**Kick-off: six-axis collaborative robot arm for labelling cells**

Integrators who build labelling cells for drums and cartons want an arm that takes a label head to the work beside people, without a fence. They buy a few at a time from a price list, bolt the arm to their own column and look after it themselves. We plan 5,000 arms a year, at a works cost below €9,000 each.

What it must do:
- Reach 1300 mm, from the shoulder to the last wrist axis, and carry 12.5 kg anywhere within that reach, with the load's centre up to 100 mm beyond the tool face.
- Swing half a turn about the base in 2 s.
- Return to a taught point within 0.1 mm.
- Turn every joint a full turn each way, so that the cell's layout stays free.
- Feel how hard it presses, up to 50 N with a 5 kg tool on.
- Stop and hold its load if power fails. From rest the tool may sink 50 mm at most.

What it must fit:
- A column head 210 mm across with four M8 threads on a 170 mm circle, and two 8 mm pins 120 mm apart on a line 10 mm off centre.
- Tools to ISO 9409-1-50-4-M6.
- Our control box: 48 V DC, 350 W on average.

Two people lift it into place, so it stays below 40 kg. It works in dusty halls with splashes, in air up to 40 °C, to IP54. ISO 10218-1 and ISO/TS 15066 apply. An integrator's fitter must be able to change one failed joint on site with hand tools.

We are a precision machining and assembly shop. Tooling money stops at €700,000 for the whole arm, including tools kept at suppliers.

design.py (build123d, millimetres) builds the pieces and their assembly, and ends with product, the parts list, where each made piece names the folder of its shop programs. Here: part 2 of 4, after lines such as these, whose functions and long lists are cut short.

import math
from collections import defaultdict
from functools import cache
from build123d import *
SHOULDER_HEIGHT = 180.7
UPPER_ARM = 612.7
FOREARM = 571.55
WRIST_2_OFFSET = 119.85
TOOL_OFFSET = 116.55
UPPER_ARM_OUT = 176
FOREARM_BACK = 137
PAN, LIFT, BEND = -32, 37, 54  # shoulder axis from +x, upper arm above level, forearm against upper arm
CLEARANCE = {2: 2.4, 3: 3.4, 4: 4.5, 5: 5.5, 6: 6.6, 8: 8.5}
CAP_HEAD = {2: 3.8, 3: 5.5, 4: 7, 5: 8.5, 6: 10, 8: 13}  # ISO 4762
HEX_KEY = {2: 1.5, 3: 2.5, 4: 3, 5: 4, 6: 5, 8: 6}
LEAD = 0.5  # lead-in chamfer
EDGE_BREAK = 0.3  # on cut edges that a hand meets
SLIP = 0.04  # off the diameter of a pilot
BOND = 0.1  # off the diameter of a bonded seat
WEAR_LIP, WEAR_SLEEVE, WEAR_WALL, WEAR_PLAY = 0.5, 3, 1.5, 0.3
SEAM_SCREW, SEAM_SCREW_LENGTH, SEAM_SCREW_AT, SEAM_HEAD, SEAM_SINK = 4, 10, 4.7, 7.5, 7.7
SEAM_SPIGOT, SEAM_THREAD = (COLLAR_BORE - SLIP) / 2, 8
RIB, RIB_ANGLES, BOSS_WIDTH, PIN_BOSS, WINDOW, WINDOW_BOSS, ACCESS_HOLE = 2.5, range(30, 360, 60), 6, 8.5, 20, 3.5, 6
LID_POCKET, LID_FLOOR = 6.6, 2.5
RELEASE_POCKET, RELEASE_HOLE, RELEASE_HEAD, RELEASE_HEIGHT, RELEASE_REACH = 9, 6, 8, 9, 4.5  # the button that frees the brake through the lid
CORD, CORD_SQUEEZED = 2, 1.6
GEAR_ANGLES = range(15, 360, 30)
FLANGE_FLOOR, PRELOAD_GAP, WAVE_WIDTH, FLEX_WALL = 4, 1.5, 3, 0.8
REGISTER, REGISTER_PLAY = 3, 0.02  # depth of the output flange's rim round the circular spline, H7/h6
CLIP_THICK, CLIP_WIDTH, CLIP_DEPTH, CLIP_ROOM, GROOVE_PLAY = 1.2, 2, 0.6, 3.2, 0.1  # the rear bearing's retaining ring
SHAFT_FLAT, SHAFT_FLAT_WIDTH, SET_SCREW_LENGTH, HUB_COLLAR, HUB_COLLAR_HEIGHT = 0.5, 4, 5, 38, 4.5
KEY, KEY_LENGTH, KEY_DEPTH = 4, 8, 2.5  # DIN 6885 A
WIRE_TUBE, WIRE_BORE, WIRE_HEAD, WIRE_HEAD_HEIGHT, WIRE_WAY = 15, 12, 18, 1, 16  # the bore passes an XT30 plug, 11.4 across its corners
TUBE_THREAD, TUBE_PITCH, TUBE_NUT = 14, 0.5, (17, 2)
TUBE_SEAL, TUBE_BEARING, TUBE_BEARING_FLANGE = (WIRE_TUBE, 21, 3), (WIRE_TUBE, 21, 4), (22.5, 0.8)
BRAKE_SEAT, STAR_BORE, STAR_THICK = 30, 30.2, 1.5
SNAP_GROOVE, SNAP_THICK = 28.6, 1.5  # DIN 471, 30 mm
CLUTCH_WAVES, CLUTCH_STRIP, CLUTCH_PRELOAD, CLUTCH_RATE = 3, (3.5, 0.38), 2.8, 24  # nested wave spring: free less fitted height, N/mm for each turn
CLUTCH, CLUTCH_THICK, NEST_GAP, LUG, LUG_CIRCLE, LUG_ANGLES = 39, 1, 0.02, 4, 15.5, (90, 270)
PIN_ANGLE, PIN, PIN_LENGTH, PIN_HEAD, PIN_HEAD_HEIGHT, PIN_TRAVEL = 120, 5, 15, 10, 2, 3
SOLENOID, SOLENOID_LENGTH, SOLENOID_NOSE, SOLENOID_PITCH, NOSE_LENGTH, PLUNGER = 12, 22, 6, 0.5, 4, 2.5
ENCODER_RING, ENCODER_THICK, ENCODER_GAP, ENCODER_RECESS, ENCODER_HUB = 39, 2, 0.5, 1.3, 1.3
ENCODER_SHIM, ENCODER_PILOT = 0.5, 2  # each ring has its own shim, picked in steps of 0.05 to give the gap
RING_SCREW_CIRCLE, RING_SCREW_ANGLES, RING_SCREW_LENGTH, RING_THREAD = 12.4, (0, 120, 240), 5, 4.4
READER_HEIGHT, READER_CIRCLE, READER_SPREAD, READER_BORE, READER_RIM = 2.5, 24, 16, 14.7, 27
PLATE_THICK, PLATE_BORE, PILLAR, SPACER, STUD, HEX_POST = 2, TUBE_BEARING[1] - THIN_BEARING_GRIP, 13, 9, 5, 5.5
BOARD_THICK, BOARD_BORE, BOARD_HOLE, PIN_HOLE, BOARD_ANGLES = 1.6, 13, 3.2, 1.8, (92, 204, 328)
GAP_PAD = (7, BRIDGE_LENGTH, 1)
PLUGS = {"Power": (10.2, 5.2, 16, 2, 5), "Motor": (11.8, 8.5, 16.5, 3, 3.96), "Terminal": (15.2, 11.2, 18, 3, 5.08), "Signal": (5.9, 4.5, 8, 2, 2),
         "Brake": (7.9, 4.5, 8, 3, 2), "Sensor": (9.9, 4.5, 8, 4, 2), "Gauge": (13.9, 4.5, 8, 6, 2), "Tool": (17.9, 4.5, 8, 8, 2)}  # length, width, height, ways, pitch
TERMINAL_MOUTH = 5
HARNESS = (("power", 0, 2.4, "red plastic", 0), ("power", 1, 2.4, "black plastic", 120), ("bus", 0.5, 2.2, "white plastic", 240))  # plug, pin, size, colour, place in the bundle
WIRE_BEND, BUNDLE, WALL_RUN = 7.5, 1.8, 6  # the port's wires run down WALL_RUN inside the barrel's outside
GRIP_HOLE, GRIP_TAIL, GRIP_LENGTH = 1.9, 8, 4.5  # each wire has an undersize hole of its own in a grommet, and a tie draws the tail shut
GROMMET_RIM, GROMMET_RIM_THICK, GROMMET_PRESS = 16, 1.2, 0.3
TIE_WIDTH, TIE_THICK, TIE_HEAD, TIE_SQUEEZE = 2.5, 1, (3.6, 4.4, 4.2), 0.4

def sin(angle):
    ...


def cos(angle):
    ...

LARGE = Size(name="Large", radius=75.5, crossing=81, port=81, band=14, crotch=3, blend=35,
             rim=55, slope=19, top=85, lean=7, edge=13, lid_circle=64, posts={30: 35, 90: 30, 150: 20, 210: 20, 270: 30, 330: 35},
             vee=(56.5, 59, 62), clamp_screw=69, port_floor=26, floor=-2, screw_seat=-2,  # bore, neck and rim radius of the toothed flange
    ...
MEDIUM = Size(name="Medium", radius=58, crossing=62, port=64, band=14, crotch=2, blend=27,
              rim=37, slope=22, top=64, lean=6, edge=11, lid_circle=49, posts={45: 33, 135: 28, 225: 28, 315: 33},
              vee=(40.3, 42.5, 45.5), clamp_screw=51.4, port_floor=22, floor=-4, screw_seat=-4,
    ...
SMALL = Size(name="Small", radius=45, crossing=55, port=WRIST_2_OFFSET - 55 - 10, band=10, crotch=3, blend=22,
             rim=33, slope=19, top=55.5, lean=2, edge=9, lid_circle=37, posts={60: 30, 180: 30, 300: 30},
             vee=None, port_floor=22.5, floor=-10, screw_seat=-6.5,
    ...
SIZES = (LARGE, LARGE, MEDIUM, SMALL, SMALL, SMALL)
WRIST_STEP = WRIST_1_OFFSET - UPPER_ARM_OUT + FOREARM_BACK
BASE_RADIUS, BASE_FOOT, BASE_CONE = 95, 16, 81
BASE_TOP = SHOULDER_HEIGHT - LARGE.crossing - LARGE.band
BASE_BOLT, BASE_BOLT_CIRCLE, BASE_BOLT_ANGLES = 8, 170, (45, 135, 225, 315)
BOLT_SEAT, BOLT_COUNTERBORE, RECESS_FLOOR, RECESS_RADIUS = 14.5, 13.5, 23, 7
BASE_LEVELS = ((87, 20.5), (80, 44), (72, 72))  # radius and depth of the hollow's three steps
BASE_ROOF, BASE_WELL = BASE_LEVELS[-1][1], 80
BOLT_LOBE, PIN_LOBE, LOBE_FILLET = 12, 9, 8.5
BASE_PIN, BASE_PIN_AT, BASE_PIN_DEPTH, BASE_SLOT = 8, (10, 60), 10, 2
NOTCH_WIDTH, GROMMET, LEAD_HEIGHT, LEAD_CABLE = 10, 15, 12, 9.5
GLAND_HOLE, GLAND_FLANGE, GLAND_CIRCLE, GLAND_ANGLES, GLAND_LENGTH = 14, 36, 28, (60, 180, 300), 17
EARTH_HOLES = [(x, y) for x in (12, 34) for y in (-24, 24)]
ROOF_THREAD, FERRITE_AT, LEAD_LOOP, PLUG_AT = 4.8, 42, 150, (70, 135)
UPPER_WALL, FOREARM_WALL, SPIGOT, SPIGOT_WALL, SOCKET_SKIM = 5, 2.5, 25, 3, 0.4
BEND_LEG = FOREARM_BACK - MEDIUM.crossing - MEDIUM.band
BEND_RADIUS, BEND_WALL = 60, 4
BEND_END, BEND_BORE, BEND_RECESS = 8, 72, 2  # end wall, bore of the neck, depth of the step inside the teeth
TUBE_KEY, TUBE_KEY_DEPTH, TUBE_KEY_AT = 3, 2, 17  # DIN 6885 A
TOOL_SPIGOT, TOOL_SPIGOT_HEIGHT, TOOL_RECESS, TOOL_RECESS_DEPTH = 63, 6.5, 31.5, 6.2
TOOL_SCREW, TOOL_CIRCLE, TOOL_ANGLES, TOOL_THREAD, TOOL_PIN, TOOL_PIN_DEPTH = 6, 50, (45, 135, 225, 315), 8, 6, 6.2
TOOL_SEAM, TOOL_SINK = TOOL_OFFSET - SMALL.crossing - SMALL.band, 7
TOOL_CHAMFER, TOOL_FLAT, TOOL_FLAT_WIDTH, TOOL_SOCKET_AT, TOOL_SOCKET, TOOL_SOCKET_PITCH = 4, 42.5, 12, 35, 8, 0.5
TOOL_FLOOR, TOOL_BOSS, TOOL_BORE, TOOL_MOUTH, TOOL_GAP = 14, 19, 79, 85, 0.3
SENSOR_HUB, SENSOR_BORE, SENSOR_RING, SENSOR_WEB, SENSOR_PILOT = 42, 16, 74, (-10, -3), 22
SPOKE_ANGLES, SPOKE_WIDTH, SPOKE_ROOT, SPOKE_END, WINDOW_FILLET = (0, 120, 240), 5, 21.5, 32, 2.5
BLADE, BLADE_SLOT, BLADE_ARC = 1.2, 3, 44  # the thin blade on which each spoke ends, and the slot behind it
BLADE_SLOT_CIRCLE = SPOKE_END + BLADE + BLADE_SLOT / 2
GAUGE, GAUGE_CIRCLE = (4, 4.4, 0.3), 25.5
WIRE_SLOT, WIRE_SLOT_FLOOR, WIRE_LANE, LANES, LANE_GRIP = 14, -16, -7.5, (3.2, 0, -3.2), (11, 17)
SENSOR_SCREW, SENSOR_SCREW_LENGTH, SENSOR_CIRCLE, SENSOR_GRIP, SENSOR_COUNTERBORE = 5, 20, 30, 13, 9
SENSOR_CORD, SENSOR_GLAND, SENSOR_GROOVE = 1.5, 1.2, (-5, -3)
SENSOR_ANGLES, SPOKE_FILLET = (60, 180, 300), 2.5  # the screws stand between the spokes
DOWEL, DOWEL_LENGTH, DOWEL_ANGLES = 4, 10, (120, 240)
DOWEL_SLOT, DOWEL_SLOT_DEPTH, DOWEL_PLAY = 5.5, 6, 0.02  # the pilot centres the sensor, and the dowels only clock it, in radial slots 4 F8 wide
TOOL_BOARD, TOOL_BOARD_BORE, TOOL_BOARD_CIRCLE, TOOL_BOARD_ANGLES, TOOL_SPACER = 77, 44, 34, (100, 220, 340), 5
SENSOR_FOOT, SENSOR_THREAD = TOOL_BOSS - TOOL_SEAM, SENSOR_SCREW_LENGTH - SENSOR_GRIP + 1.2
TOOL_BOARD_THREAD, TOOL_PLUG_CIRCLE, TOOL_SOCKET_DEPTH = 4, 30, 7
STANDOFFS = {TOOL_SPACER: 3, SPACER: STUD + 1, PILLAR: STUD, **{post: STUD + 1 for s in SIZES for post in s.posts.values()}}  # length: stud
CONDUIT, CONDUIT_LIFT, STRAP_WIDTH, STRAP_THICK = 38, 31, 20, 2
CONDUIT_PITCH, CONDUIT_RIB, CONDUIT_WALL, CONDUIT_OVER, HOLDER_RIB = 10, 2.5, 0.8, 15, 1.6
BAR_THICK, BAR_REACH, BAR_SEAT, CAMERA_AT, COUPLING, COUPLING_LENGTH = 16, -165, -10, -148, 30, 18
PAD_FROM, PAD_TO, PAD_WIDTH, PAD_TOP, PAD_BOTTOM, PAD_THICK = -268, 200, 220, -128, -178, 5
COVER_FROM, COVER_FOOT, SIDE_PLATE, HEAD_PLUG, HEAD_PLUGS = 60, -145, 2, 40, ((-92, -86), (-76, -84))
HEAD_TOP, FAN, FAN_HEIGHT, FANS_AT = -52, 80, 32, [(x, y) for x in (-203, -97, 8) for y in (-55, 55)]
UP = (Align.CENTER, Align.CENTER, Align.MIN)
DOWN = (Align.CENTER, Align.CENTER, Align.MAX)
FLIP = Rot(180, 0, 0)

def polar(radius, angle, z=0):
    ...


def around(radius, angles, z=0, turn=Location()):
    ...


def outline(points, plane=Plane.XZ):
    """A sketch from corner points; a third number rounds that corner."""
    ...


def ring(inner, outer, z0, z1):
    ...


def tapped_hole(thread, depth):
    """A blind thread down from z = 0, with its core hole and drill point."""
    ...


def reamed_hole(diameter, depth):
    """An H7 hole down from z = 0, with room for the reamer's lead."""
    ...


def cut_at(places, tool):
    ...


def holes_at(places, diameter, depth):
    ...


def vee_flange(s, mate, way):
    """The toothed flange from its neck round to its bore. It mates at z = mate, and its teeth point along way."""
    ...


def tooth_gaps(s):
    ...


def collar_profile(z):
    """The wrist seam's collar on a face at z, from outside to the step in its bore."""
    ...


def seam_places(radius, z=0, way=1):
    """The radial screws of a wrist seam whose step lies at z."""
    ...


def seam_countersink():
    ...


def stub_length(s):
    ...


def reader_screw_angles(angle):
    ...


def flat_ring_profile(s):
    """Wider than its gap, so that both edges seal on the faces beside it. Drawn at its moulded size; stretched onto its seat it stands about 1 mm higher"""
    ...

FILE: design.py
def make_flat_ring(s):
    with BuildPart() as band:
        revolve(outline(flat_ring_profile(s)), Axis.Z)
    return band.part


def wear_ring_profile(s):
    """The bright line at each turning seam: the flat ring's edge runs on its flange and presses that on the housing. Its sleeve has room to grow when warm."""
    sleeve, bore, lip, top = (s.gear - WEAR_PLAY) / 2, s.gear / 2 - WEAR_WALL, s.radius, WEAR_LIP + WEAR_SLEEVE
    return [(bore, 0), (lip, 0), (lip, WEAR_LIP), (sleeve, WEAR_LIP), (sleeve, top - LEAD), (sleeve - 0.3, top), (bore, top)]


def make_wear_ring(s):
    with BuildPart() as wear:
        revolve(outline(wear_ring_profile(s)), Axis.Z)
    return wear.part


# ================================================================ base
def base_profile():
    return [(GLAND_HOLE / 2, 0), (BASE_RADIUS - LEAD, 0), (BASE_RADIUS, LEAD), (BASE_RADIUS, BASE_FOOT, 12), (LARGE.radius, BASE_CONE, 12),
            (LARGE.radius, BASE_TOP - EDGE_BREAK), (LARGE.radius - EDGE_BREAK, BASE_TOP),
            *vee_flange(LARGE, BASE_TOP + LARGE.band / 2, 1), (LARGE.vee[0], BASE_WELL), (GLAND_HOLE / 2, BASE_WELL)]


def base_plan(radius, inset=0):
    """The hollow's outline, round the lobes for four bolts and two locating pins."""
    with BuildSketch() as plan:
        Circle(radius - inset)
        with Locations(*around(BASE_BOLT_CIRCLE / 2, BASE_BOLT_ANGLES)):
            Circle(BOLT_LOBE + inset, mode=Mode.SUBTRACT)
        with Locations(*((BASE_PIN_AT[0], side * (BASE_PIN_AT[1] + 20)) for side in (1, -1))):
            SlotCenterToCenter(40, 2 * (PIN_LOBE + inset), rotation=90, mode=Mode.SUBTRACT)
    return plan.sketch


def base_hollow(radius, inset=0):
    """One step of the milled hollow, its corners rounded for the cutter."""
    with BuildSketch() as step:
        add(base_plan(radius, LOBE_FILLET))
        offset(amount=LOBE_FILLET - inset)
    return step.sketch


def bolt_recess():
    """The right-angled notch over the bolt in the first quadrant."""
    corner = BASE_BOLT_CIRCLE / 2 * cos(45) - RECESS_RADIUS
    return [(corner, BASE_RADIUS), (corner, corner, RECESS_RADIUS), (BASE_RADIUS, corner), (BASE_RADIUS, BASE_RADIUS)]


def make_base():
    """The milled edges of the hollow, of the holes in the mounting face and of the bolt recesses' floors are broken, and drawn sharp"""
    with BuildPart() as base:
        revolve(outline(base_profile()), Axis.Z)
        cut_at([Pos(0, 0, BASE_TOP + LARGE.band / 2)], tooth_gaps(LARGE))
        for radius, depth in BASE_LEVELS:
            extrude(base_hollow(radius), depth, dir=(0, 0, 1), mode=Mode.SUBTRACT)
        for angle in BASE_BOLT_ANGLES:
            extrude(outline(bolt_recess(), Plane((0, 0, RECESS_FLOOR), polar(1, angle - 45))), BASE_CONE - RECESS_FLOOR, mode=Mode.SUBTRACT)
        bolts = around(BASE_BOLT_CIRCLE / 2, BASE_BOLT_ANGLES, RECESS_FLOOR)
        holes_at(bolts, CLEARANCE[BASE_BOLT], RECESS_FLOOR)
        holes_at(bolts, BOLT_COUNTERBORE, RECESS_FLOOR - BOLT_SEAT)
        with BuildSketch():
            with Locations(BASE_PIN_AT):
                Circle(BASE_PIN / 2)
            with Locations((BASE_PIN_AT[0], -BASE_PIN_AT[1])):
                SlotCenterToCenter(BASE_SLOT, BASE_PIN, rotation=90)
        extrude(amount=BASE_PIN_DEPTH, mode=Mode.SUBTRACT)
        with Locations((BASE_RADIUS - 5, 0, 0)):
            Box(20, NOTCH_WIDTH, LEAD_HEIGHT, align=UP, mode=Mode.SUBTRACT)
        holes_at(around(BASE_RADIUS, [0], LEAD_HEIGHT, Rot(0, 90, 0)), GROMMET, 10)
        cut_at(around(GLAND_CIRCLE / 2, GLAND_ANGLES, BASE_ROOF, FLIP) + [Pos(x, y, BASE_ROOF) * FLIP for x, y in EARTH_HOLES], tapped_hole(3, ROOF_THREAD))
    return base.part


# ================================================================ tubes and elbow bend
def tube_profile(diameter, wall, length):
    outer, bore = diameter / 2, diameter / 2 - wall
    end = [(bore, SPIGOT + 2), (bore + SOCKET_SKIM, SPIGOT + 1), (bore + SOCKET_SKIM, LEAD), (bore + SOCKET_SKIM + LEAD, 0), (outer, 0)]
    return [*end, *((r, length - z) for r, z in reversed(end))]


def spigot_radius(diameter, wall):
    return diameter / 2 - wall + SOCKET_SKIM - BOND / 2


def keyway_reach(diameter, wall):
    return spigot_radius(diameter, wall) + TUBE_KEY - TUBE_KEY_DEPTH + 0.1


def make_tube(diameter, wall, length):
    """One keyway runs through it and clocks both ends, so that the axes on them are parallel"""
    with BuildPart() as tube:
        revolve(outline(tube_profile(diameter, wall, length)), Axis.Z)
        Box(keyway_reach(diameter, wall), TUBE_KEY, length, align=(Align.MIN, Align.CENTER, Align.MIN), mode=Mode.SUBTRACT)
    return tube.part


def tube_key_place(s, diameter, wall, rim, length):
    side = 1 if s.vee else -1
    return Plane((side * (spigot_radius(diameter, wall) - TUBE_KEY_DEPTH), 0, length + TUBE_KEY_AT), (0, 0, 1), (side, 0, 0)).location


def tube_end_profile(s, diameter, wall, rim, length):
    """From the seam's edge at z = 0: plain rim, cone, and the spigot that is bonded into the tube."""
    spigot = spigot_radius(diameter, wall)
    bore, top = spigot - SPIGOT_WALL, length + SPIGOT
    outside = [(s.radius, 0), (s.radius, rim, 3), (diameter / 2, length - 3, 5), (diameter / 2, length), (spigot, length),
               (spigot, top - 1), (spigot - LEAD, top), (bore, top)]
    if s.vee:
        return [*reversed(vee_flange(s, -s.band / 2, -1)), *outside, (bore, length - 2), (s.vee[0], 3)]
    inner = SEAM_SPIGOT - 7
    return [(inner, -s.band), (SEAM_SPIGOT - LEAD, -s.band), (SEAM_SPIGOT, LEAD - s.band), (SEAM_SPIGOT, 0), *outside, (bore, 4), (inner, 0)]


def make_tube_end(s, *sizes):
    with BuildPart() as end:
        revolve(outline(tube_end_profile(s, *sizes)), Axis.Z)
        cut_at([tube_key_place(s, *sizes)], make_key(TUBE_KEY))
        if s.vee:
            cut_at([Pos(0, 0, -s.band / 2) * FLIP], tooth_gaps(s))
        else:
            holes_at(seam_places(SEAM_SPIGOT, -s.band), SEAM_SCREW, SEAM_THREAD)
    return end.part


# The bend's two axes cross at its origin; one mouth looks along +z, the other along +x.
BEND_MOUTHS = (Plane((0, 0, BEND_LEG), (1, 0, 0), (0, 0, 1)), Plane((BEND_LEG, 0, 0), (0, 0, 1), (1, 0, 0)))


@cache
def bend_body(inset):
    with BuildPart() as body:
        with BuildSketch(Plane.XY.offset(BEND_RADIUS)):
            with Locations(Rot(0, 0, 30)):
                Circle(MEDIUM.radius - inset)
        revolve(axis=Axis((BEND_RADIUS, 0, BEND_RADIUS), (0, -1, 0)), revolution_arc=90)
        if inset:
            for mouth in BEND_MOUTHS:
                split(bisect_by=mouth.offset(-BEND_END), keep=Keep.BOTTOM)
        else:
            for end in body.faces().filter_by(GeomType.PLANE):
                extrude(end, BEND_LEG - BEND_RADIUS)
    return body.part


def make_elbow_bend():
    s = MEDIUM
    with BuildPart() as bend:
        add(bend_body(0))
        add(bend_body(BEND_WALL), mode=Mode.SUBTRACT)
        for mouth in BEND_MOUTHS:
            section = Plane(mouth.origin, mouth.x_dir, -mouth.y_dir)
            revolve(outline([*vee_flange(s, s.band / 2, 1)[:-1], (0, stub_length(s)), (0, 0)], section), Axis(mouth.origin, mouth.z_dir))
            holes_at([mouth.offset(s.band)], BEND_BORE, s.band + BEND_END)
            holes_at([mouth.offset(s.band)], 2 * s.vee[0], s.band / 2 + BEND_RECESS)
            cut_at([mouth.offset(s.band / 2)], tooth_gaps(s))
    return bend.part


# ================================================================ tool bracket
def tool_flange_profile():
    recess, spigot, r, mouth, step = TOOL_RECESS / 2, TOOL_SPIGOT / 2, SMALL.radius, TOOL_SEAM - TOOL_GAP, TOOL_SEAM + SENSOR_WEB[0] - TOOL_GAP
    pilot = SENSOR_PILOT / 2
    return [(0, TOOL_RECESS_DEPTH), (recess, TOOL_RECESS_DEPTH), (recess, LEAD), (recess + LEAD, 0), (spigot - LEAD, 0), (spigot, LEAD),
            (spigot, TOOL_SPIGOT_HEIGHT), (r - TOOL_CHAMFER, TOOL_SPIGOT_HEIGHT), (r, TOOL_SPIGOT_HEIGHT + TOOL_CHAMFER), (r, mouth - EDGE_BREAK), (r - EDGE_BREAK, mouth),
            (TOOL_MOUTH / 2 + LEAD, mouth), (TOOL_MOUTH / 2, mouth - LEAD), (TOOL_MOUTH / 2, step), (TOOL_BORE / 2, step), (TOOL_BORE / 2, TOOL_FLOOR),
            (SENSOR_HUB / 2, TOOL_FLOOR), (SENSOR_HUB / 2, TOOL_BOSS), (pilot + LEAD, TOOL_BOSS), (pilot, TOOL_BOSS - LEAD), (pilot, TOOL_BOSS - 3), (0, TOOL_BOSS - 3)]


def tool_socket_place():
    return Pos(TOOL_FLAT, 0, TOOL_SOCKET_AT) * Rot(0, 90, 0)


def make_tool_flange():
    with BuildPart() as flange:
        revolve(outline(tool_flange_profile()), Axis.Z)
        cut_at(around(TOOL_CIRCLE / 2, TOOL_ANGLES, 0, FLIP), tapped_hole(TOOL_SCREW, TOOL_THREAD))
        cut_at(around(TOOL_CIRCLE / 2, [0], 0, FLIP), reamed_hole(TOOL_PIN, TOOL_PIN_DEPTH))
        with Locations(*around(TOOL_CIRCLE / 2, (0, *TOOL_ANGLES))):
            Cone(TOOL_SINK / 2, 0, TOOL_SINK / 2, align=UP, mode=Mode.SUBTRACT)
        with Locations(tool_socket_place()):
            Box(TOOL_FLAT_WIDTH, SMALL.radius, 5, align=UP, mode=Mode.SUBTRACT)
        holes_at([tool_socket_place()], TOOL_SOCKET, 5)
        cut_at(around(SENSOR_CIRCLE / 2, SENSOR_ANGLES, TOOL_BOSS), tapped_hole(SENSOR_SCREW, SENSOR_THREAD))
        cut_at(around(SENSOR_CIRCLE / 2, DOWEL_ANGLES, TOOL_BOSS), reamed_hole(DOWEL, DOWEL_LENGTH / 2))
        cut_at(around(TOOL_BOARD_CIRCLE, TOOL_BOARD_ANGLES, TOOL_FLOOR), tapped_hole(3, TOOL_BOARD_THREAD))
    return flange.part


def sensor_profile():
    """Collar, outer ring, web and hub of the force-torque sensor; z = 0 is the collar's step"""
    hub, bore, pilot, rim = SENSOR_HUB / 2, SENSOR_BORE / 2, (SENSOR_PILOT - SLIP) / 2, TOOL_MOUTH / 2 - TOOL_GAP
    low, high = SENSOR_WEB
    return [(bore, SENSOR_FOOT - 2.5), (pilot - LEAD, SENSOR_FOOT - 2.5), (pilot, SENSOR_FOOT - 2), (pilot, SENSOR_FOOT), (hub, SENSOR_FOOT), (hub, low, SPOKE_FILLET),
            (rim, low), (rim, 0), *collar_profile(0), (SENSOR_RING / 2, 0), (SENSOR_RING / 2, high), (bore + LEAD, high), (bore, high - LEAD)]


def sensor_groove():
    lip, floor = TOOL_MOUTH / 2 - TOOL_GAP, TOOL_MOUTH / 2 - SENSOR_GLAND
    return [(lip, SENSOR_GROOVE[0]), (floor, SENSOR_GROOVE[0]), (floor, SENSOR_GROOVE[1]), (lip, SENSOR_GROOVE[1])]


def sensor_windows():
    """The three windows between the spokes."""
    with BuildSketch(Plane.XY.offset(SENSOR_WEB[1])) as windows:
        Circle(SPOKE_END)
        Circle(SPOKE_ROOT, mode=Mode.SUBTRACT)
        with Locations(*around(SPOKE_END, SPOKE_ANGLES)):
            Rectangle(SPOKE_END, SPOKE_WIDTH, mode=Mode.SUBTRACT)
        fillet(windows.vertices(), WINDOW_FILLET)
    return windows.sketch


def blade_slot(spoke):
    with BuildSketch(Plane.XY.offset(SENSOR_WEB[1])) as slot:
        SlotArc(Edge.make_three_point_arc(*(polar(BLADE_SLOT_CIRCLE, spoke + side * BLADE_ARC / 2) for side in (-1, 0, 1))), BLADE_SLOT)
    return slot.sketch


def dowel_slot(angle):
    with BuildSketch(Plane.XY.offset(SENSOR_FOOT)) as slot:
        with Locations(*around(SENSOR_CIRCLE / 2, [angle])):
            SlotOverall(DOWEL_SLOT, DOWEL + DOWEL_PLAY)
    return slot.sketch


def gauge_places(spoke):
    """Under a spoke's root, on its two flanks and on top. Opposite gauges make a full bridge."""
    middle, half = Rot(0, 0, spoke) * Pos(GAUGE_CIRCLE, 0, sum(SENSOR_WEB) / 2), (SENSOR_WEB[1] - SENSOR_WEB[0]) / 2
    return [middle * Rot(turn, 0, 0) * Pos(0, 0, SPOKE_WIDTH / 2 if turn % 180 else half) for turn in (180, 90, 270, 0)]


def make_sensor_body():
    """Each spoke ends on a blade that lets it tilt and slide, so that every load bends it most at the hub."""
    depth = SENSOR_WEB[1] - SENSOR_WEB[0] + SPOKE_FILLET
    with BuildPart() as body:
        revolve(outline(sensor_profile()), Axis.Z)
        revolve(outline(sensor_groove()), Axis.Z, mode=Mode.SUBTRACT)
        for opening in (sensor_windows(), *map(blade_slot, SPOKE_ANGLES)):
            extrude(opening, depth, dir=(0, 0, -1), mode=Mode.SUBTRACT)
        with Locations((0, 0, WIRE_SLOT_FLOOR)):
            Box(SPOKE_ROOT + 1, WIRE_SLOT, -WIRE_SLOT_FLOOR, align=(Align.MAX, Align.CENTER, Align.MIN), mode=Mode.SUBTRACT)
        cut_at(seam_places(SMALL.ring_seat), seam_countersink())
        screws = around(SENSOR_CIRCLE / 2, SENSOR_ANGLES)
        holes_at(screws, CLEARANCE[SENSOR_SCREW], -SENSOR_FOOT)
        holes_at(screws, SENSOR_COUNTERBORE, -SENSOR_FOOT - SENSOR_GRIP)
        for angle in DOWEL_ANGLES:
            extrude(dowel_slot(angle), DOWEL_SLOT_DEPTH, mode=Mode.SUBTRACT)
    return body.part


# ================================================================ bought pieces
def hex_socket(key, top, depth):
    with BuildSketch(Plane.XY.offset(top)) as socket:
        RegularPolygon(key / 2, 6, major_radius=False)
    extrude(socket.sketch, -depth, mode=Mode.SUBTRACT)


def shank(thread, length):
    return [(0, -length), (0.38 * thread, -length), (thread / 2, 0.12 * thread - length)]


def make_cap_screw(thread, length):
    head = CAP_HEAD[thread] / 2
    with BuildPart() as screw:
        revolve(outline([*shank(thread, length), (thread / 2, 0), (head, 0), (head, 0.9 * thread), (0.9 * head, thread), (0, thread)]), Axis.Z)
        hex_socket(HEX_KEY[thread], thread, 0.55 * thread)
    return screw.part


def make_button_screw(length):
    with BuildPart() as screw:
        revolve(outline([*shank(3, length), (1.5, 0), (2.85, 0), (2.85, 0.25), (2.6, 0.66), (1.4, 1.65), (0, 1.65)]), Axis.Z)
        hex_socket(2, 1.65, 1)
    return screw.part


def make_ring_screw():
    with BuildPart() as screw:
        revolve(outline([*shank(2, RING_SCREW_LENGTH), (1, 0), (1.75, 0), (1.75, 0.4), (1, 1.3), (0, 1.3)]), Axis.Z)
        hex_socket(1.3, 1.3, 0.8)
    return screw.part


def make_seam_screw():
    with BuildPart() as screw:
        revolve(outline([*shank(SEAM_SCREW, SEAM_SCREW_LENGTH), (SEAM_SCREW / 2, (SEAM_SCREW - SEAM_HEAD) / 2), (SEAM_HEAD / 2, 0), (0, 0)]), Axis.Z)
        hex_socket(2.8, 0, 1.5)
    return screw.part


def make_set_screw():
    with BuildPart() as screw:
        revolve(outline([*shank(3, SET_SCREW_LENGTH), (1.5, 0), (0, 0)]), Axis.Z)
        hex_socket(1.5, 0, 1.6)
    return screw.part


def make_nut(thread, flats, height):
    with BuildPart() as nut:
        with BuildSketch():
            RegularPolygon(flats / 2, 6, major_radius=False)
            Circle(thread / 2, mode=Mode.SUBTRACT)
        extrude(amount=height)
    return nut.part


def make_dowel():
    with BuildPart() as dowel:
        Cylinder(DOWEL / 2, DOWEL_LENGTH, align=UP)
        chamfer(dowel.edges().filter_by(GeomType.CIRCLE), 0.4)
    return dowel.part


def make_key(size):
    with BuildPart() as key:
        with BuildSketch():
            SlotOverall(KEY_LENGTH, size)
        extrude(amount=size)
    return key.part


def standoff_thread(length):
    return min(7, length - 1)


def make_standoff(length):
    with BuildPart() as post:
        with BuildSketch():
            RegularPolygon(HEX_POST / 2, 6, major_radius=False, rotation=30)
        extrude(amount=length)
        revolve(outline([*shank(3, STANDOFFS[length]), (1.5, 0), (0, 0)]), Axis.Z)
        holes_at([Pos(0, 0, length)], 3, standoff_thread(length))
    return post.part


def make_ring(inner, outer, height):
    with BuildPart() as part:
        revolve(ring(inner, outer, 0, height), Axis.Z)
    return part.part


def ball_track(bore, outer, width, play):
    r, middle = round(bore + 0.32 * (outer - bore), 1) / 2 + play, width / 2
    return [(r, 0), (r, middle - 0.8), (r + 0.8, middle), (r, middle + 0.8), (r, width)]


def make_bearing_inner(bore, outer, width):
    with BuildPart() as race:
        revolve(outline([*ball_track(bore, outer, width, 0), (bore / 2, width), (bore / 2, 0)]), Axis.Z)
    return race.part


def make_bearing_outer(bore, outer, width, flange=0, flange_thick=0):
    with BuildPart() as race:
        revolve(outline([*ball_track(bore, outer, width, 0.03), (outer / 2, width), (outer / 2, 0)]), Axis.Z)
        if flange:
            revolve(ring(outer, flange, width - flange_thick, width), Axis.Z)
    return race.part


def make_bearing_clip(s):
    outer = s.bearing_outer + 2 * CLIP_DEPTH
    with BuildPart() as clip:
        revolve(ring(outer - 2 * CLIP_WIDTH, outer, -CLIP_THICK, 0), Axis.Z, 340)
    return clip.part


def make_lip_seal(bore, outer, width):
    lip, case = bore / 2, outer / 2
    with BuildPart() as seal:
        revolve(outline([(lip, 0.5), (lip + 1, 0.5), (lip + 1.4, width - 1), (case - 1, width - 1), (case - 1, 0), (case, 0), (case, width),
                         (lip + 0.6, width), (lip, 1.3)]), Axis.Z)
    return seal.part


def wave_spring(outer, width, waves, thick, gap):
    """Drawn 0.2 higher than its gap."""
    rise, angles = gap + 0.2 - thick, [45 * k / waves for k in range(8 * waves)]
    rims = [Edge.make_spline([polar(r, a, rise * (1 - cos(waves * a)) / 2) for a in angles], periodic=True) for r in (outer / 2 - width, outer / 2)]
    with BuildPart() as spring:
        add(Solid.extrude(Face.make_surface_from_curves(*rims), (0, 0, thick)))
    return spring.part


def make_wave_spring(s):
    """Preloads both bearings of the motor shaft."""
    return wave_spring(s.bearing_outer - 0.5, WAVE_WIDTH, *s.wave[:2], PRELOAD_GAP)


def make_clutch_spring(s):
    """Squeezes the brake star between two clutch plates. With 0.5 mm lost to tolerance and wear and a friction of 0.3 the joints hold 349, 174 and 58 Nm;
    0.3 mm tight and at 0.4 they slip at 627, 314 and 105 Nm, less than their reducers bear for a moment."""
    width, thick = CLUTCH_STRIP
    if s.turns == 1:
        return wave_spring(HUB_COLLAR, width, CLUTCH_WAVES, thick, s.spring_room)
    pitch = thick + NEST_GAP
    rise, angles = s.spring_room + 0.3 - s.turns * pitch, range(0, 360 * s.turns, 45 // CLUTCH_WAVES)
    rims = [Edge.make_spline([polar(r, a, pitch * a / 360 + rise * (1 - cos(CLUTCH_WAVES * a)) / 2 - 0.3) for a in angles]) for r in (HUB_COLLAR / 2 - width, HUB_COLLAR / 2)]
    with BuildPart() as spring:
        add(Solid.extrude(Face.make_surface_from_curves(*rims), (0, 0, thick)))
    return spring.part


def make_clutch_plate():
    """Steel, lined toward the star. Its lugs turn it with the rotor hub, so that nothing slips on the hub, the spring or the snap ring."""
    with BuildPart() as plate:
        with BuildSketch():
            Circle(CLUTCH / 2)
            Circle(STAR_BORE / 2, mode=Mode.SUBTRACT)
            with Locations(*around(LUG_CIRCLE, LUG_ANGLES)):
                Circle(LUG / 2 - 0.05)
        extrude(amount=CLUTCH_THICK)
    return plate.part


def make_snap_ring():
    with BuildPart() as clip:
        with BuildSketch():
            with Locations((-0.5, 0)):
                Circle(SNAP_GROOVE / 2 + 3)
            with Locations((SNAP_GROOVE / 2 + 1.8, 0)):
                RectangleRounded(6.4, 10.5, 2)
                Rectangle(8, 1.5, mode=Mode.SUBTRACT)
                with Locations((0.5, 3), (0.5, -3)):
                    Circle(1, mode=Mode.SUBTRACT)
            Circle(SNAP_GROOVE / 2, mode=Mode.SUBTRACT)
        extrude(amount=SNAP_THICK)
    return clip.part


def raceway(s, play):
    r, middle, groove = s.race_split / 2 + play, s.race_width / 2, s.roller * cos(45)
    return [(r, 0), (r, middle - groove), (r + groove, middle), (r, middle + groove)]


def flange_thread(s):
    return s.flange_screw - (s.race - s.screw_seat) + 2


def make_roller_outer(s):
    with BuildPart() as race:
        revolve(outline([*raceway(s, 0), (s.race_split / 2, s.race_width), ((s.gear - SLIP) / 2, s.race_width), ((s.gear - SLIP) / 2, 0)]), Axis.Z)
        holes_at(around(s.gear_circle / 2, GEAR_ANGLES, 0, FLIP), CLEARANCE[s.screw], s.race_width)
    return race.part

def make_roller_inner(s):
    bore, top = s.flex / 2 + 1, s.race_width - 0.5
    with BuildPart() as race:
        revolve(outline([*raceway(s, -0.03), (s.race_split / 2 - 0.03, top), (bore, top), (bore, 0)]), Axis.Z)
        holes_at(around(s.spline_circle / 2, GEAR_ANGLES, 0, FLIP), s.screw, flange_thread(s))
    return race.part


def make_flexspline(s):
    outer, bore, brim, top, land = s.flex / 2 - 0.05, s.flex / 2 - FLEX_WALL, (s.gear - SLIP) / 2, s.deck - s.cam, s.race_split / 2
    with BuildPart() as hat:
        revolve(outline([(bore, 0), (outer, 0), (outer, top - s.brim), (brim, top - s.brim), (brim, top - LEAD), (brim - LEAD, top), (land, top),
                         (land, top - s.brim + FLEX_WALL), (bore, top - s.brim + FLEX_WALL)]), Axis.Z)
        holes_at(around(s.gear_circle / 2, GEAR_ANGLES, top), CLEARANCE[s.screw], s.brim)
    return hat.part


def make_circular_spline(s):
    bore, outer = s.flex / 2, (s.spline_outer - REGISTER_PLAY) / 2
    with BuildPart() as spline:
        revolve(outline([(bore, 0), (outer - LEAD, 0), (outer, LEAD), (outer, s.spline_width), (bore, s.spline_width)]), Axis.Z)
        holes_at(around(s.spline_circle / 2, GEAR_ANGLES, 0, FLIP), CLEARANCE[s.screw], s.spline_width)
    return spline.part


def make_wave_generator(s):
    bore, outer, wide, top = s.cam_bore / 2, s.flex / 2 - FLEX_WALL - 0.05, s.spline_width - 1, s.collar - s.cam
    with BuildPart() as cam:
        revolve(outline([(bore, 0), (outer, 0), (outer, wide), (outer - 1.5, wide), (outer - 1.5, wide - 1.5), (outer - 5, wide - 1.5), (outer - 5, wide),
                         (bore + 3.5, wide), (bore + 3.5, top), (bore, top)]), Axis.Z)
        Box(bore + KEY - KEY_DEPTH + 0.3, KEY, top, align=(Align.MIN, Align.CENTER, Align.MIN), mode=Mode.SUBTRACT)
    return cam.part


def make_stator(s):
    bore, outer = s.air_gap / 2 + 0.5, (s.motor - BOND) / 2
    coil = [(bore + 0.5, 0), (bore + 0.5, -s.winding, 1.5), (outer - 2.5, -s.winding, 1.5), (outer - 2.5, 0), (outer, 0)]
    with BuildPart() as stator:
        revolve(outline([(bore, 0), *coil, *((r, s.stack - z, *edge) for r, z, *edge in reversed(coil)), (bore, s.stack)]), Axis.Z)
    return stator.part


def make_motor_ring():
    with BuildPart() as disc:
        revolve(ring(WIRE_WAY, ENCODER_RING, 0, ENCODER_THICK), Axis.Z)
        holes_at([FLIP], BRAKE_SEAT + 0.5, ENCODER_RECESS)
        revolve(ring(WIRE_WAY, TUBE_SEAL[1] - REGISTER_PLAY, ENCODER_RECESS - ENCODER_PILOT, ENCODER_RECESS), Axis.Z)
        holes_at(around(RING_SCREW_CIRCLE, RING_SCREW_ANGLES, ENCODER_THICK), CLEARANCE[2], ENCODER_THICK)
    return disc.part


def make_motor_ring_shim():
    with BuildPart() as shim:
        revolve(ring(TUBE_SEAL[1] + 0.2, BRAKE_SEAT, 0, ENCODER_SHIM), Axis.Z)
        holes_at(around(RING_SCREW_CIRCLE, RING_SCREW_ANGLES, ENCODER_SHIM), CLEARANCE[2], ENCODER_SHIM)
    return shim.part


def make_output_ring():
    with BuildPart() as disc:
        revolve(ring(TUBE_THREAD + REGISTER_PLAY, ENCODER_RING, 0, ENCODER_THICK), Axis.Z)
        revolve(ring(TUBE_THREAD + REGISTER_PLAY, TUBE_NUT[0], -ENCODER_HUB, 0), Axis.Z)
    return disc.part


def make_reader():
    with BuildPart() as reader:
        revolve(outline([(READER_BORE, 0), (READER_RIM, 0), (READER_RIM, BOARD_THICK), (READER_BORE, BOARD_THICK)], Plane.XZ.rotated((0, 0, -23))), Axis.Z, 46)
        with Locations((READER_BORE + 2.2, 0, 0)):
            Box(4, 7, READER_HEIGHT, align=UP)
        holes_at(around(READER_CIRCLE, reader_screw_angles(0), BOARD_THICK), CLEARANCE[2], BOARD_THICK)
    return reader.part


def make_gap_pad():
    with BuildPart() as pad:
        Box(*GAP_PAD, align=(Align.MIN, Align.CENTER, Align.MIN))
    return pad.part


def make_solenoid():
    with BuildPart() as coil:
        revolve(ring(PLUNGER + 0.1, SOLENOID, 0, SOLENOID_LENGTH), Axis.Z)
        revolve(ring(PLUNGER + 0.1, SOLENOID_NOSE, -NOSE_LENGTH, 0), Axis.Z)
    return coil.part


def make_plunger():
    """Its tip stands on the brake pin; its tail is pushed by the lid's release button to free the brake by hand."""
    with BuildPart() as plunger:
        revolve(ring(0, PLUNGER, PIN_HEAD_HEIGHT + PIN_TRAVEL - PILLAR - PLATE_THICK, SOLENOID_LENGTH + PIN_TRAVEL + 0.5), Axis.Z)
        revolve(ring(0, PLUNGER + 1.2, -NOSE_LENGTH - 1, -NOSE_LENGTH), Axis.Z)
    return plunger.part


def make_release_button():
    """Snaps into the lid from outside. Its pin and the rubber bellows that seals it are drawn as one piece"""
    seat, head = (RELEASE_HOLE + GROMMET_PRESS) / 2, RELEASE_HEAD / 2
    with BuildPart() as button:
        revolve(outline([(0, -RELEASE_REACH), (2, -RELEASE_REACH), (seat - 0.3, -LID_FLOOR - 1), (seat + 0.35, -LID_FLOOR - 0.3), (seat + 0.35, -LID_FLOOR),
                         (seat, -LID_FLOOR), (seat, 0), (head, 0), (head, RELEASE_HEIGHT - 1), (head - 1, RELEASE_HEIGHT), (0, RELEASE_HEIGHT)]), Axis.Z)
    return button.part


def make_plug(kind):
    """A soldered board socket and the keyed plug that pulls out of it, as one piece"""
    length, width, height, *_ = PLUGS[kind]
    with BuildPart() as plug:
        Box(width, length, height - 2.5, align=UP)
        Box(width - 1.2, length - 1, height, align=UP)
        with Locations((width / 2 - 0.6, 0, 0)):
            Box(1.2, length / 3, height - 1, align=UP)
    return plug.part


def make_terminal():
    length, width, height, ways, pitch = PLUGS["Terminal"]
    with BuildPart() as block:
        Box(width, length, height, align=UP)
        for y in ((pin - (ways - 1) / 2) * pitch for pin in range(ways)):
            holes_at([Pos(width / 2, y, TERMINAL_MOUTH) * Rot(0, 90, 0), Pos(0, y, height)], 3.6, 4)
    return block.part


def make_o_ring(s):
    middle = s.radius - 1.1
    with BuildPart() as cord:
        with BuildLine() as path:
            EllipticalCenterArc((0, 0), middle / cos(s.slope), middle, start_angle=0, arc_size=180)
        with BuildSketch(Plane.XZ):
            with Locations((middle / cos(s.slope), 0)):
                Circle(CORD / 2)
        sweep(path=path.line)
        mirror(about=Plane.XZ)
    return cord.part


def make_sensor_o_ring():
    with BuildPart() as cord:
        Torus((TOOL_MOUTH - SENSOR_GLAND) / 2, SENSOR_CORD / 2)
    return cord.part


def make_gland():
    with BuildPart() as gland:
        Cylinder(GLAND_FLANGE / 2, 2, align=DOWN)
        Cylinder(GLAND_HOLE / 2 - 0.1, 4, align=UP)
        Cylinder(8, GLAND_LENGTH, align=DOWN)
        with BuildSketch(Plane.XY.offset(-5)):
            RegularPolygon(8.5, 6, major_radius=False, rotation=30)
        extrude(amount=-9)
        Cylinder(LEAD_CABLE / 2, 3 * GLAND_LENGTH, mode=Mode.SUBTRACT)
        holes_at(around(GLAND_CIRCLE / 2, GLAND_ANGLES), CLEARANCE[3], 2)
    return gland.part


def make_rim_grommet():
    with BuildPart() as grommet:
        revolve(outline([(LEAD_CABLE / 2, -8), (GROMMET / 2 + 0.1, -8), (GROMMET / 2 + 0.1, 0), (GROMMET / 2 + 1, 0), (GROMMET / 2 + 1, 2, 1), (LEAD_CABLE / 2, 2)]), Axis.Z)
    return grommet.part


def grip_holes(top):
    holes_at(around(BUNDLE, [wire[-1] for wire in HARNESS], top), GRIP_HOLE, 2 * top)


def make_tube_grommet():
    """Snaps into the drive board from above and grips the lead over the wire tube, so that its twist doesn't reach the plugs. Its slits are drawn shut"""
    seat, tail, top = (BOARD_BORE + GROMMET_PRESS) / 2, GRIP_TAIL / 2, GROMMET_RIM_THICK + GRIP_LENGTH
    nose = WIRE_BORE / 2 - 0.7  # keeps the wires off the tube's edge
    with BuildPart() as grommet:
        revolve(outline([(0, -1), (3, -1), (nose - 1, -5), (nose, -5), (nose, -BOARD_THICK - 1), (seat - 0.3, -BOARD_THICK - 1), (seat + 0.35, -BOARD_THICK - 0.3),
                         (seat + 0.35, -BOARD_THICK), (seat, -BOARD_THICK), (seat, 0), (GROMMET_RIM / 2, 0), (GROMMET_RIM / 2, GROMMET_RIM_THICK),
                         (tail, GROMMET_RIM_THICK), (tail, top), (0, top)]), Axis.Z)
        grip_holes(top)
    return grommet.part


def make_window_grommet():
    """Grips the lead at the other end of its twisting length, and keeps it off the brake star. Its slits are drawn shut"""
    seat, tail, rim = (WINDOW + GROMMET_PRESS) / 2, GRIP_TAIL / 2, WINDOW / 2 + 2
    with BuildPart() as grommet:
        revolve(outline([(0, -1.5), (3.2, -1.5), (6, -5), (WINDOW / 2 - 0.4, -5), (seat, -4), (seat, 0), (rim, 0), (rim, 1.5), (seat - 2, 1.5), (seat - 2, 0),
                         (tail, 0), (tail, GRIP_LENGTH), (0, GRIP_LENGTH)]), Axis.Z)
        grip_holes(GRIP_LENGTH)
    return grommet.part


def make_sensor_grommet():
    """Squeezed into the sensor's slot and bonded there, it grips the last lead in front of the tool board. Its slits are drawn shut"""
    half, top, foot = WIRE_SLOT / 2 + GROMMET_PRESS, SENSOR_WEB[1], WIRE_LANE - 4.5
    side = [(half - 1, foot), (half, foot + 1.5), (half, top), (half + 1.5, top), (half + 1.5, top + GROMMET_RIM_THICK)]
    with BuildPart() as grommet:
        face = Plane.YZ.offset(-LANE_GRIP[1])
        extrude(outline([*side, *((-y, z) for y, z in reversed(side))], face), LANE_GRIP[1] - LANE_GRIP[0], dir=(1, 0, 0))
        holes_at([Plane.YZ.location * Pos(y, WIRE_LANE) for y in LANES], GRIP_HOLE, LANE_GRIP[1])
    return grommet.part


def make_cable_tie():
    bore = GRIP_TAIL - TIE_SQUEEZE
    with BuildPart() as tie:
        revolve(ring(bore, bore + 2 * TIE_THICK, -TIE_WIDTH / 2, TIE_WIDTH / 2), Axis.Z)
        with Locations((GRIP_TAIL / 2 + 0.1, 0, 0)):
            Box(*TIE_HEAD, align=(Align.MIN, Align.CENTER, Align.CENTER))
    return tie.part


def make_round_plug():
    with BuildPart() as plug:
        revolve(outline([(0, 0), (9, 0), (10.5, 3), (10.5, 14), (11.5, 14), (11.5, 42), (10, 42), (10, 46), (LEAD_HEIGHT, 46), (LEAD_HEIGHT, 68),
                         (10, 68), (10, 58), (0, 58)]), Axis.Z)
        with Locations((0, 0, 57)), PolarLocations(LEAD_HEIGHT + 1, 10, 18):
            Cylinder(1.8, 16, mode=Mode.SUBTRACT)
        with Locations((0, 0, 58)), PolarLocations(6, 6):
            Cylinder(1, 8, align=UP)
    return plug.part


def make_tool_socket():
    with BuildPart() as socket:
        revolve(outline([(0, -TOOL_SOCKET_DEPTH), (TOOL_SOCKET / 2, -TOOL_SOCKET_DEPTH), (TOOL_SOCKET / 2, 0), (5.5, 0), (5.5, 2), (4.2, 2), (4.2, 3),
                         (5, 3), (5, 10, 1), (0, 10)]), Axis.Z)
    return socket.part


def make_gauge():
    with BuildPart() as gauge:
        Box(*GAUGE, align=UP)
    return gauge.part


def make_strap(tube):
    with BuildPart() as strap:
        revolve(ring(tube, tube + 2 * STRAP_THICK, -STRAP_WIDTH / 2, STRAP_WIDTH / 2), Axis.Z)
    return strap.part


def make_holder(tube):
    """A rib in its bore holds the conduit by a corrugation. Its hinged lid is drawn shut"""
    with BuildPart() as holder:
        with BuildSketch():
            with Locations((tube / 2 + 4, 0)):
                RectangleRounded(22, 38, 3)
            with Locations((tube / 2 + CONDUIT_LIFT, 0)):
                RectangleRounded(CONDUIT + 14, CONDUIT + 14, 14)
                Circle(CONDUIT / 2, mode=Mode.SUBTRACT)
                with Locations((CONDUIT / 2 + 7, 0)):
                    RectangleRounded(6, 40, 1.5)
            Circle(tube / 2, mode=Mode.SUBTRACT)
        extrude(amount=STRAP_WIDTH / 2 + 3, both=True)
        add(make_strap(tube), mode=Mode.SUBTRACT)
        with Locations((tube / 2 + CONDUIT_LIFT, 0, -HOLDER_RIB / 2)):
            add(make_ring(CONDUIT - 2 * CONDUIT_RIB, CONDUIT, HOLDER_RIB))
    return holder.part


def make_conduit(first, last):
    """The corrugated conduit's straight run through the two holders of a link."""
    length, crest, root = last - first + 2 * CONDUIT_OVER, CONDUIT / 2, CONDUIT / 2 - CONDUIT_RIB
    ribs = round(length / CONDUIT_PITCH)
    wave = [(r, (k + part) * length / ribs) for k in range(ribs) for r, part in ((crest, 0.25), (root, 0.4), (root, 0.6), (crest, 0.75))]
    outside = [(crest, 0), *wave, (crest, length)]
    with BuildPart() as conduit:
        revolve(outline([*outside, *((r - CONDUIT_WALL, z) for r, z in reversed(outside))]), Axis.Z)
    return conduit.part


def make_camera_bar():
    with BuildPart() as bar:
        with BuildSketch():
            Circle(SMALL.radius)
            with Locations((BAR_REACH / 2, 0)):
                Rectangle(-BAR_REACH, 50)
        extrude(amount=-BAR_THICK)
        Cylinder(35, -HEAD_TOP, align=DOWN)
        Cylinder((TOOL_RECESS - SLIP) / 2, 4, align=UP)
        holes_at(around(TOOL_CIRCLE / 2, TOOL_ANGLES), CLEARANCE[TOOL_SCREW], BAR_THICK)
        holes_at(around(TOOL_CIRCLE / 2, TOOL_ANGLES, BAR_SEAT), CAP_HEAD[TOOL_SCREW] + 1, -HEAD_TOP)
        holes_at([Pos(0, 0, HEAD_TOP) * FLIP], COUPLING, COUPLING_LENGTH + 3)
        with Locations((CAMERA_AT, 0, -BAR_THICK)):
            Box(44, 44, 56, align=DOWN)
            with Locations((-32, 0, -14)):
                Box(22, 50, 44, align=DOWN)
            with Locations(*((4, y, -18 - 7 * k) for y in (-22, 22) for k in range(5))):
                Box(28, 3, 3, mode=Mode.SUBTRACT)
            with Locations(Pos(22, 0, -28) * Rot(0, 90, 0)):
                Cylinder(6, 56, align=UP)
                with Locations((0, 0, 8), (0, 0, 26)):
                    Cylinder(7.5, 14, align=UP)
        with Locations(*((CAMERA_AT + x, y, 0) for x in (-12, 12) for y in (-15, 15))):
            Cylinder(3.5, 2.5, align=UP)
    return bar.part


def make_applicator_body():
    half = PAD_WIDTH / 2
    screws = [(-247, -168, 12), (184, -166, 12), (-42, -140, 8), (52, -140, 8), (-252, -150, 8), (-202, -150, 8),
              (-156, -168, 6), (95, -167, 6), (89, -139, 6), (184, -139, 6), (162, -150, 5), (184, -150, 5)]  # x, z, head
    with BuildPart() as body:
        extrude(outline([(PAD_FROM, PAD_BOTTOM), (PAD_TO, PAD_BOTTOM, 10), (PAD_TO, HEAD_TOP - 30), (PAD_TO - 24, HEAD_TOP - 4), (COVER_FROM, HEAD_TOP),
                         (COVER_FROM, PAD_TOP), (PAD_FROM + 28, PAD_TOP), (PAD_FROM, PAD_BOTTOM + 22)]), half, both=True)
        extrude(outline([(-304, -182, 3), (-272, -163), (-277, -155), (-309, -174, 3)]), half, both=True)  # wiper
        for side in (half, -half):
            face = Plane.XZ.offset(side)
            extrude(outline([(-54, COVER_FOOT), (COVER_FROM, COVER_FOOT), (COVER_FROM, HEAD_TOP), (-12, HEAD_TOP), (-54, PAD_TOP)], face), SIDE_PLATE, both=True)
            for window in ([(-36, PAD_TOP + 4, 3), (36, PAD_TOP + 4, 3), (-4, HEAD_TOP - 24, 3)], [(8, HEAD_TOP - 16, 3), (48, PAD_TOP + 10, 3), (48, HEAD_TOP - 16, 3)]):
                extrude(outline(window, face), SIDE_PLATE, both=True, mode=Mode.SUBTRACT)
            extrude(outline([(-281, -164), (-195, -161, 7), (-195, -144, 7), (-262, -145), (-281, -154)], face), SIDE_PLATE, both=True)  # wiper's arm
            with BuildSketch(face):
                with Locations((148, HEAD_TOP - 43)), GridLocations(0, 6, 1, 8):
                    Rectangle(44, 2.5)
                with Locations(((COVER_FROM + PAD_TO) / 2, COVER_FOOT)):
                    Rectangle(PAD_TO - COVER_FROM, 1)
                for x, z, length in ((-231, -138, 13), (-191, -138, 48), (165, -171, 24)):
                    with Locations((x, z)):
                        SlotOverall(length, 3)
                with Locations((-227, -148), (-222, -157)), GridLocations(10, 0, 4, 1):
                    Circle(2)
            extrude(amount=3, both=True, mode=Mode.SUBTRACT)
            for x, z, head in screws:
                with Locations(face.location * Pos(x, z)):
                    Cylinder(head / 2, 4 * SIDE_PLATE)
        with Locations((24, 0, HEAD_TOP)):
            Box(72, PAD_WIDTH, 6, align=DOWN)
        with Locations((0, 0, HEAD_TOP)):
            Cylinder(35, 6, align=DOWN)
            Cylinder(COUPLING / 2, COUPLING_LENGTH, align=UP)
        with Locations(*(Pos(COVER_FROM, y, z) * Rot(0, -90, 0) for y, z in HEAD_PLUGS)):
            Cylinder(7, HEAD_PLUG, align=UP)
    return body.part


def make_applicator_pad():
    with BuildPart() as pad:
        Box(PAD_TO - PAD_FROM - 20, PAD_WIDTH, PAD_THICK, align=DOWN)
    return pad.part


def make_fan():
    with BuildPart() as fan:
        with BuildSketch(Plane.XY, Plane.XY.offset(FAN_HEIGHT - 4)):
            RectangleRounded(FAN, FAN, 6)
        extrude(amount=4)
        Cylinder(FAN / 2 - 0.5, FAN_HEIGHT, align=UP)
        with GridLocations(FAN - 8.5, FAN - 8.5, 2, 2):
            Cylinder(2, FAN_HEIGHT, align=UP)
            with Locations((0, 0, FAN_HEIGHT)):
                Cylinder(3.5, 3, align=UP)
        revolve(ring(34, FAN - 5, 4, FAN_HEIGHT), Axis.Z, mode=Mode.SUBTRACT)
        with Locations(*around(26, range(0, 360, 72), FAN_HEIGHT / 2 + 2, Rot(35, 0, 0))):
            Box(21, 18, 1.2)
    return fan.part


# ================================================================ where everything stands
AXES = ("base", "shoulder", "elbow", "wrist 1", "wrist 2", "wrist 3")
LINKS = ("foot", "shoulder link", "upper arm", "forearm", "wrist 1 link", "wrist 2 link", "tool")
EAST, NORTH, ZENITH = Vector(1, 0, 0), Vector(0, 1, 0), Vector(0, 0, 1)
SIDEWAYS, FORWARD = polar(1, PAN), polar(1, PAN - 90)
UPPER_WAY, FOREARM_WAY = (FORWARD * cos(angle) + ZENITH * sin(angle) for angle in (LIFT, LIFT - BEND))
BASE_POINT = ZENITH * SHOULDER_HEIGHT
SHOULDER_POINT = BASE_POINT + SIDEWAYS * UPPER_ARM_OUT
ELBOW_POINT = SHOULDER_POINT + UPPER_WAY * UPPER_ARM
BEND_POINT = ELBOW_POINT - SIDEWAYS * FOREARM_BACK
WRIST_1_POINT = BEND_POINT + FOREARM_WAY * FOREARM
WRIST_2_POINT = WRIST_1_POINT + SIDEWAYS * WRIST_STEP
WRIST_3_POINT = WRIST_2_POINT - FORWARD * WRIST_2_OFFSET
TOOL_POINT = WRIST_3_POINT - ZENITH * TOOL_OFFSET
# Each module: where its port's axis crosses its own, the way of its port, the way of its lid.
MODULES = [Plane(point - lid * s.crossing, port, lid).location for s, (point, port, lid) in zip(SIZES, (
    (BASE_POINT, SIDEWAYS, ZENITH), (SHOULDER_POINT, UPPER_WAY, SIDEWAYS), (ELBOW_POINT, -UPPER_WAY, SIDEWAYS),
    (WRIST_1_POINT, -FOREARM_WAY, -SIDEWAYS), (WRIST_2_POINT, -SIDEWAYS, FORWARD), (WRIST_3_POINT, FORWARD, ZENITH)))]
HOUSINGS = ("Large housing", "Large housing", "Medium housing", "Small housing", "Long-necked housing", "Small housing")
CASES = [LINKS[k] for k in (1, 2, 2, 3, 4, 5)]
OUTPUTS = [LINKS[k] for k in (0, 1, 3, 4, 5, 6)]
UPPER_FRAME = Plane(SHOULDER_POINT, SIDEWAYS, UPPER_WAY).location
FOREARM_FRAME = Plane(BEND_POINT, SIDEWAYS, FOREARM_WAY).location
BEND_FRAME = Plane(BEND_POINT, FOREARM_WAY, SIDEWAYS).location
TOOL_FRAME = Plane(TOOL_POINT, NORTH, ZENITH).location
PORT_BUNDLES = (MODULES[1], UPPER_FRAME, UPPER_FRAME, FOREARM_FRAME, MODULES[3], MODULES[4])  # what clocks the wires in each window
# An output flange is clocked by the teeth or screws of what it carries.
CLOCKING = (EAST, ZENITH, FOREARM_WAY, FORWARD, ZENITH, NORTH)
JOINT_VALUES = (180 + PAN, -LIFT, BEND, 90 + LIFT - BEND, 90, 180 + PAN)  # as the controller counts them

PLACES, BODIES, JOINS = defaultdict(list), {link: [] for link in LINKS}, []


def spot(frame, *point):
    return (frame * Pos(*point)).position


def way(frame, *direction):
    return spot(frame, *direction) - frame.position


def level(frame, z):
    return frame * Pos(0, 0, z)


def place(piece, body, *locations):
    """Sets copies of a piece on a body, and gives their names."""
    names = [f"{piece}-{len(PLACES[piece]) + k + 1}" for k in range(len(locations))]
    PLACES[piece] += locations
    BODIES.setdefault(body, []).extend(names)
    return names


def copies(piece, part):
    return [location * part for location in PLACES[piece]]


def join(these, that, how):
    JOINS.extend([copy, that[0], how] for copy in these)


def put(names, direction, travel=200):
    return {"put": names, "from": direction, "travel": travel}


def group(name, steps, direction, travel=200):
    return [{"group": name, "steps": steps}, put(["@" + name], direction, travel)]


def plug_name(kind):
    return "Motor terminal" if kind == "Terminal" else f"{kind} plug"


def board_with_plugs(piece, body, frame, plugs, circle):
    board = place(piece, body, frame)
    sockets = [name for kind, angle in plugs.values() for name in place(plug_name(kind), body, frame * around(circle, [angle], BOARD_THICK)[0])]
    join(sockets, board, "solder")
    return [{"put": board}, put(sockets, way(frame, 0, 0, 1), 20)]


def lead_grip(piece, body, seat, tail, holder, how):
    """A split grommet is closed round the threaded lead and pushed home, and its tail is tied."""
    grommet, tie = place(piece, body, seat), place("Cable tie", body, level(seat, tail + GRIP_LENGTH / 2))
    join(grommet, holder, how)
    join(tie, grommet, "tie")
    return [put(grommet, way(seat, 0, 0, 1), 40), {"put": tie, "in_place": "tied"}]
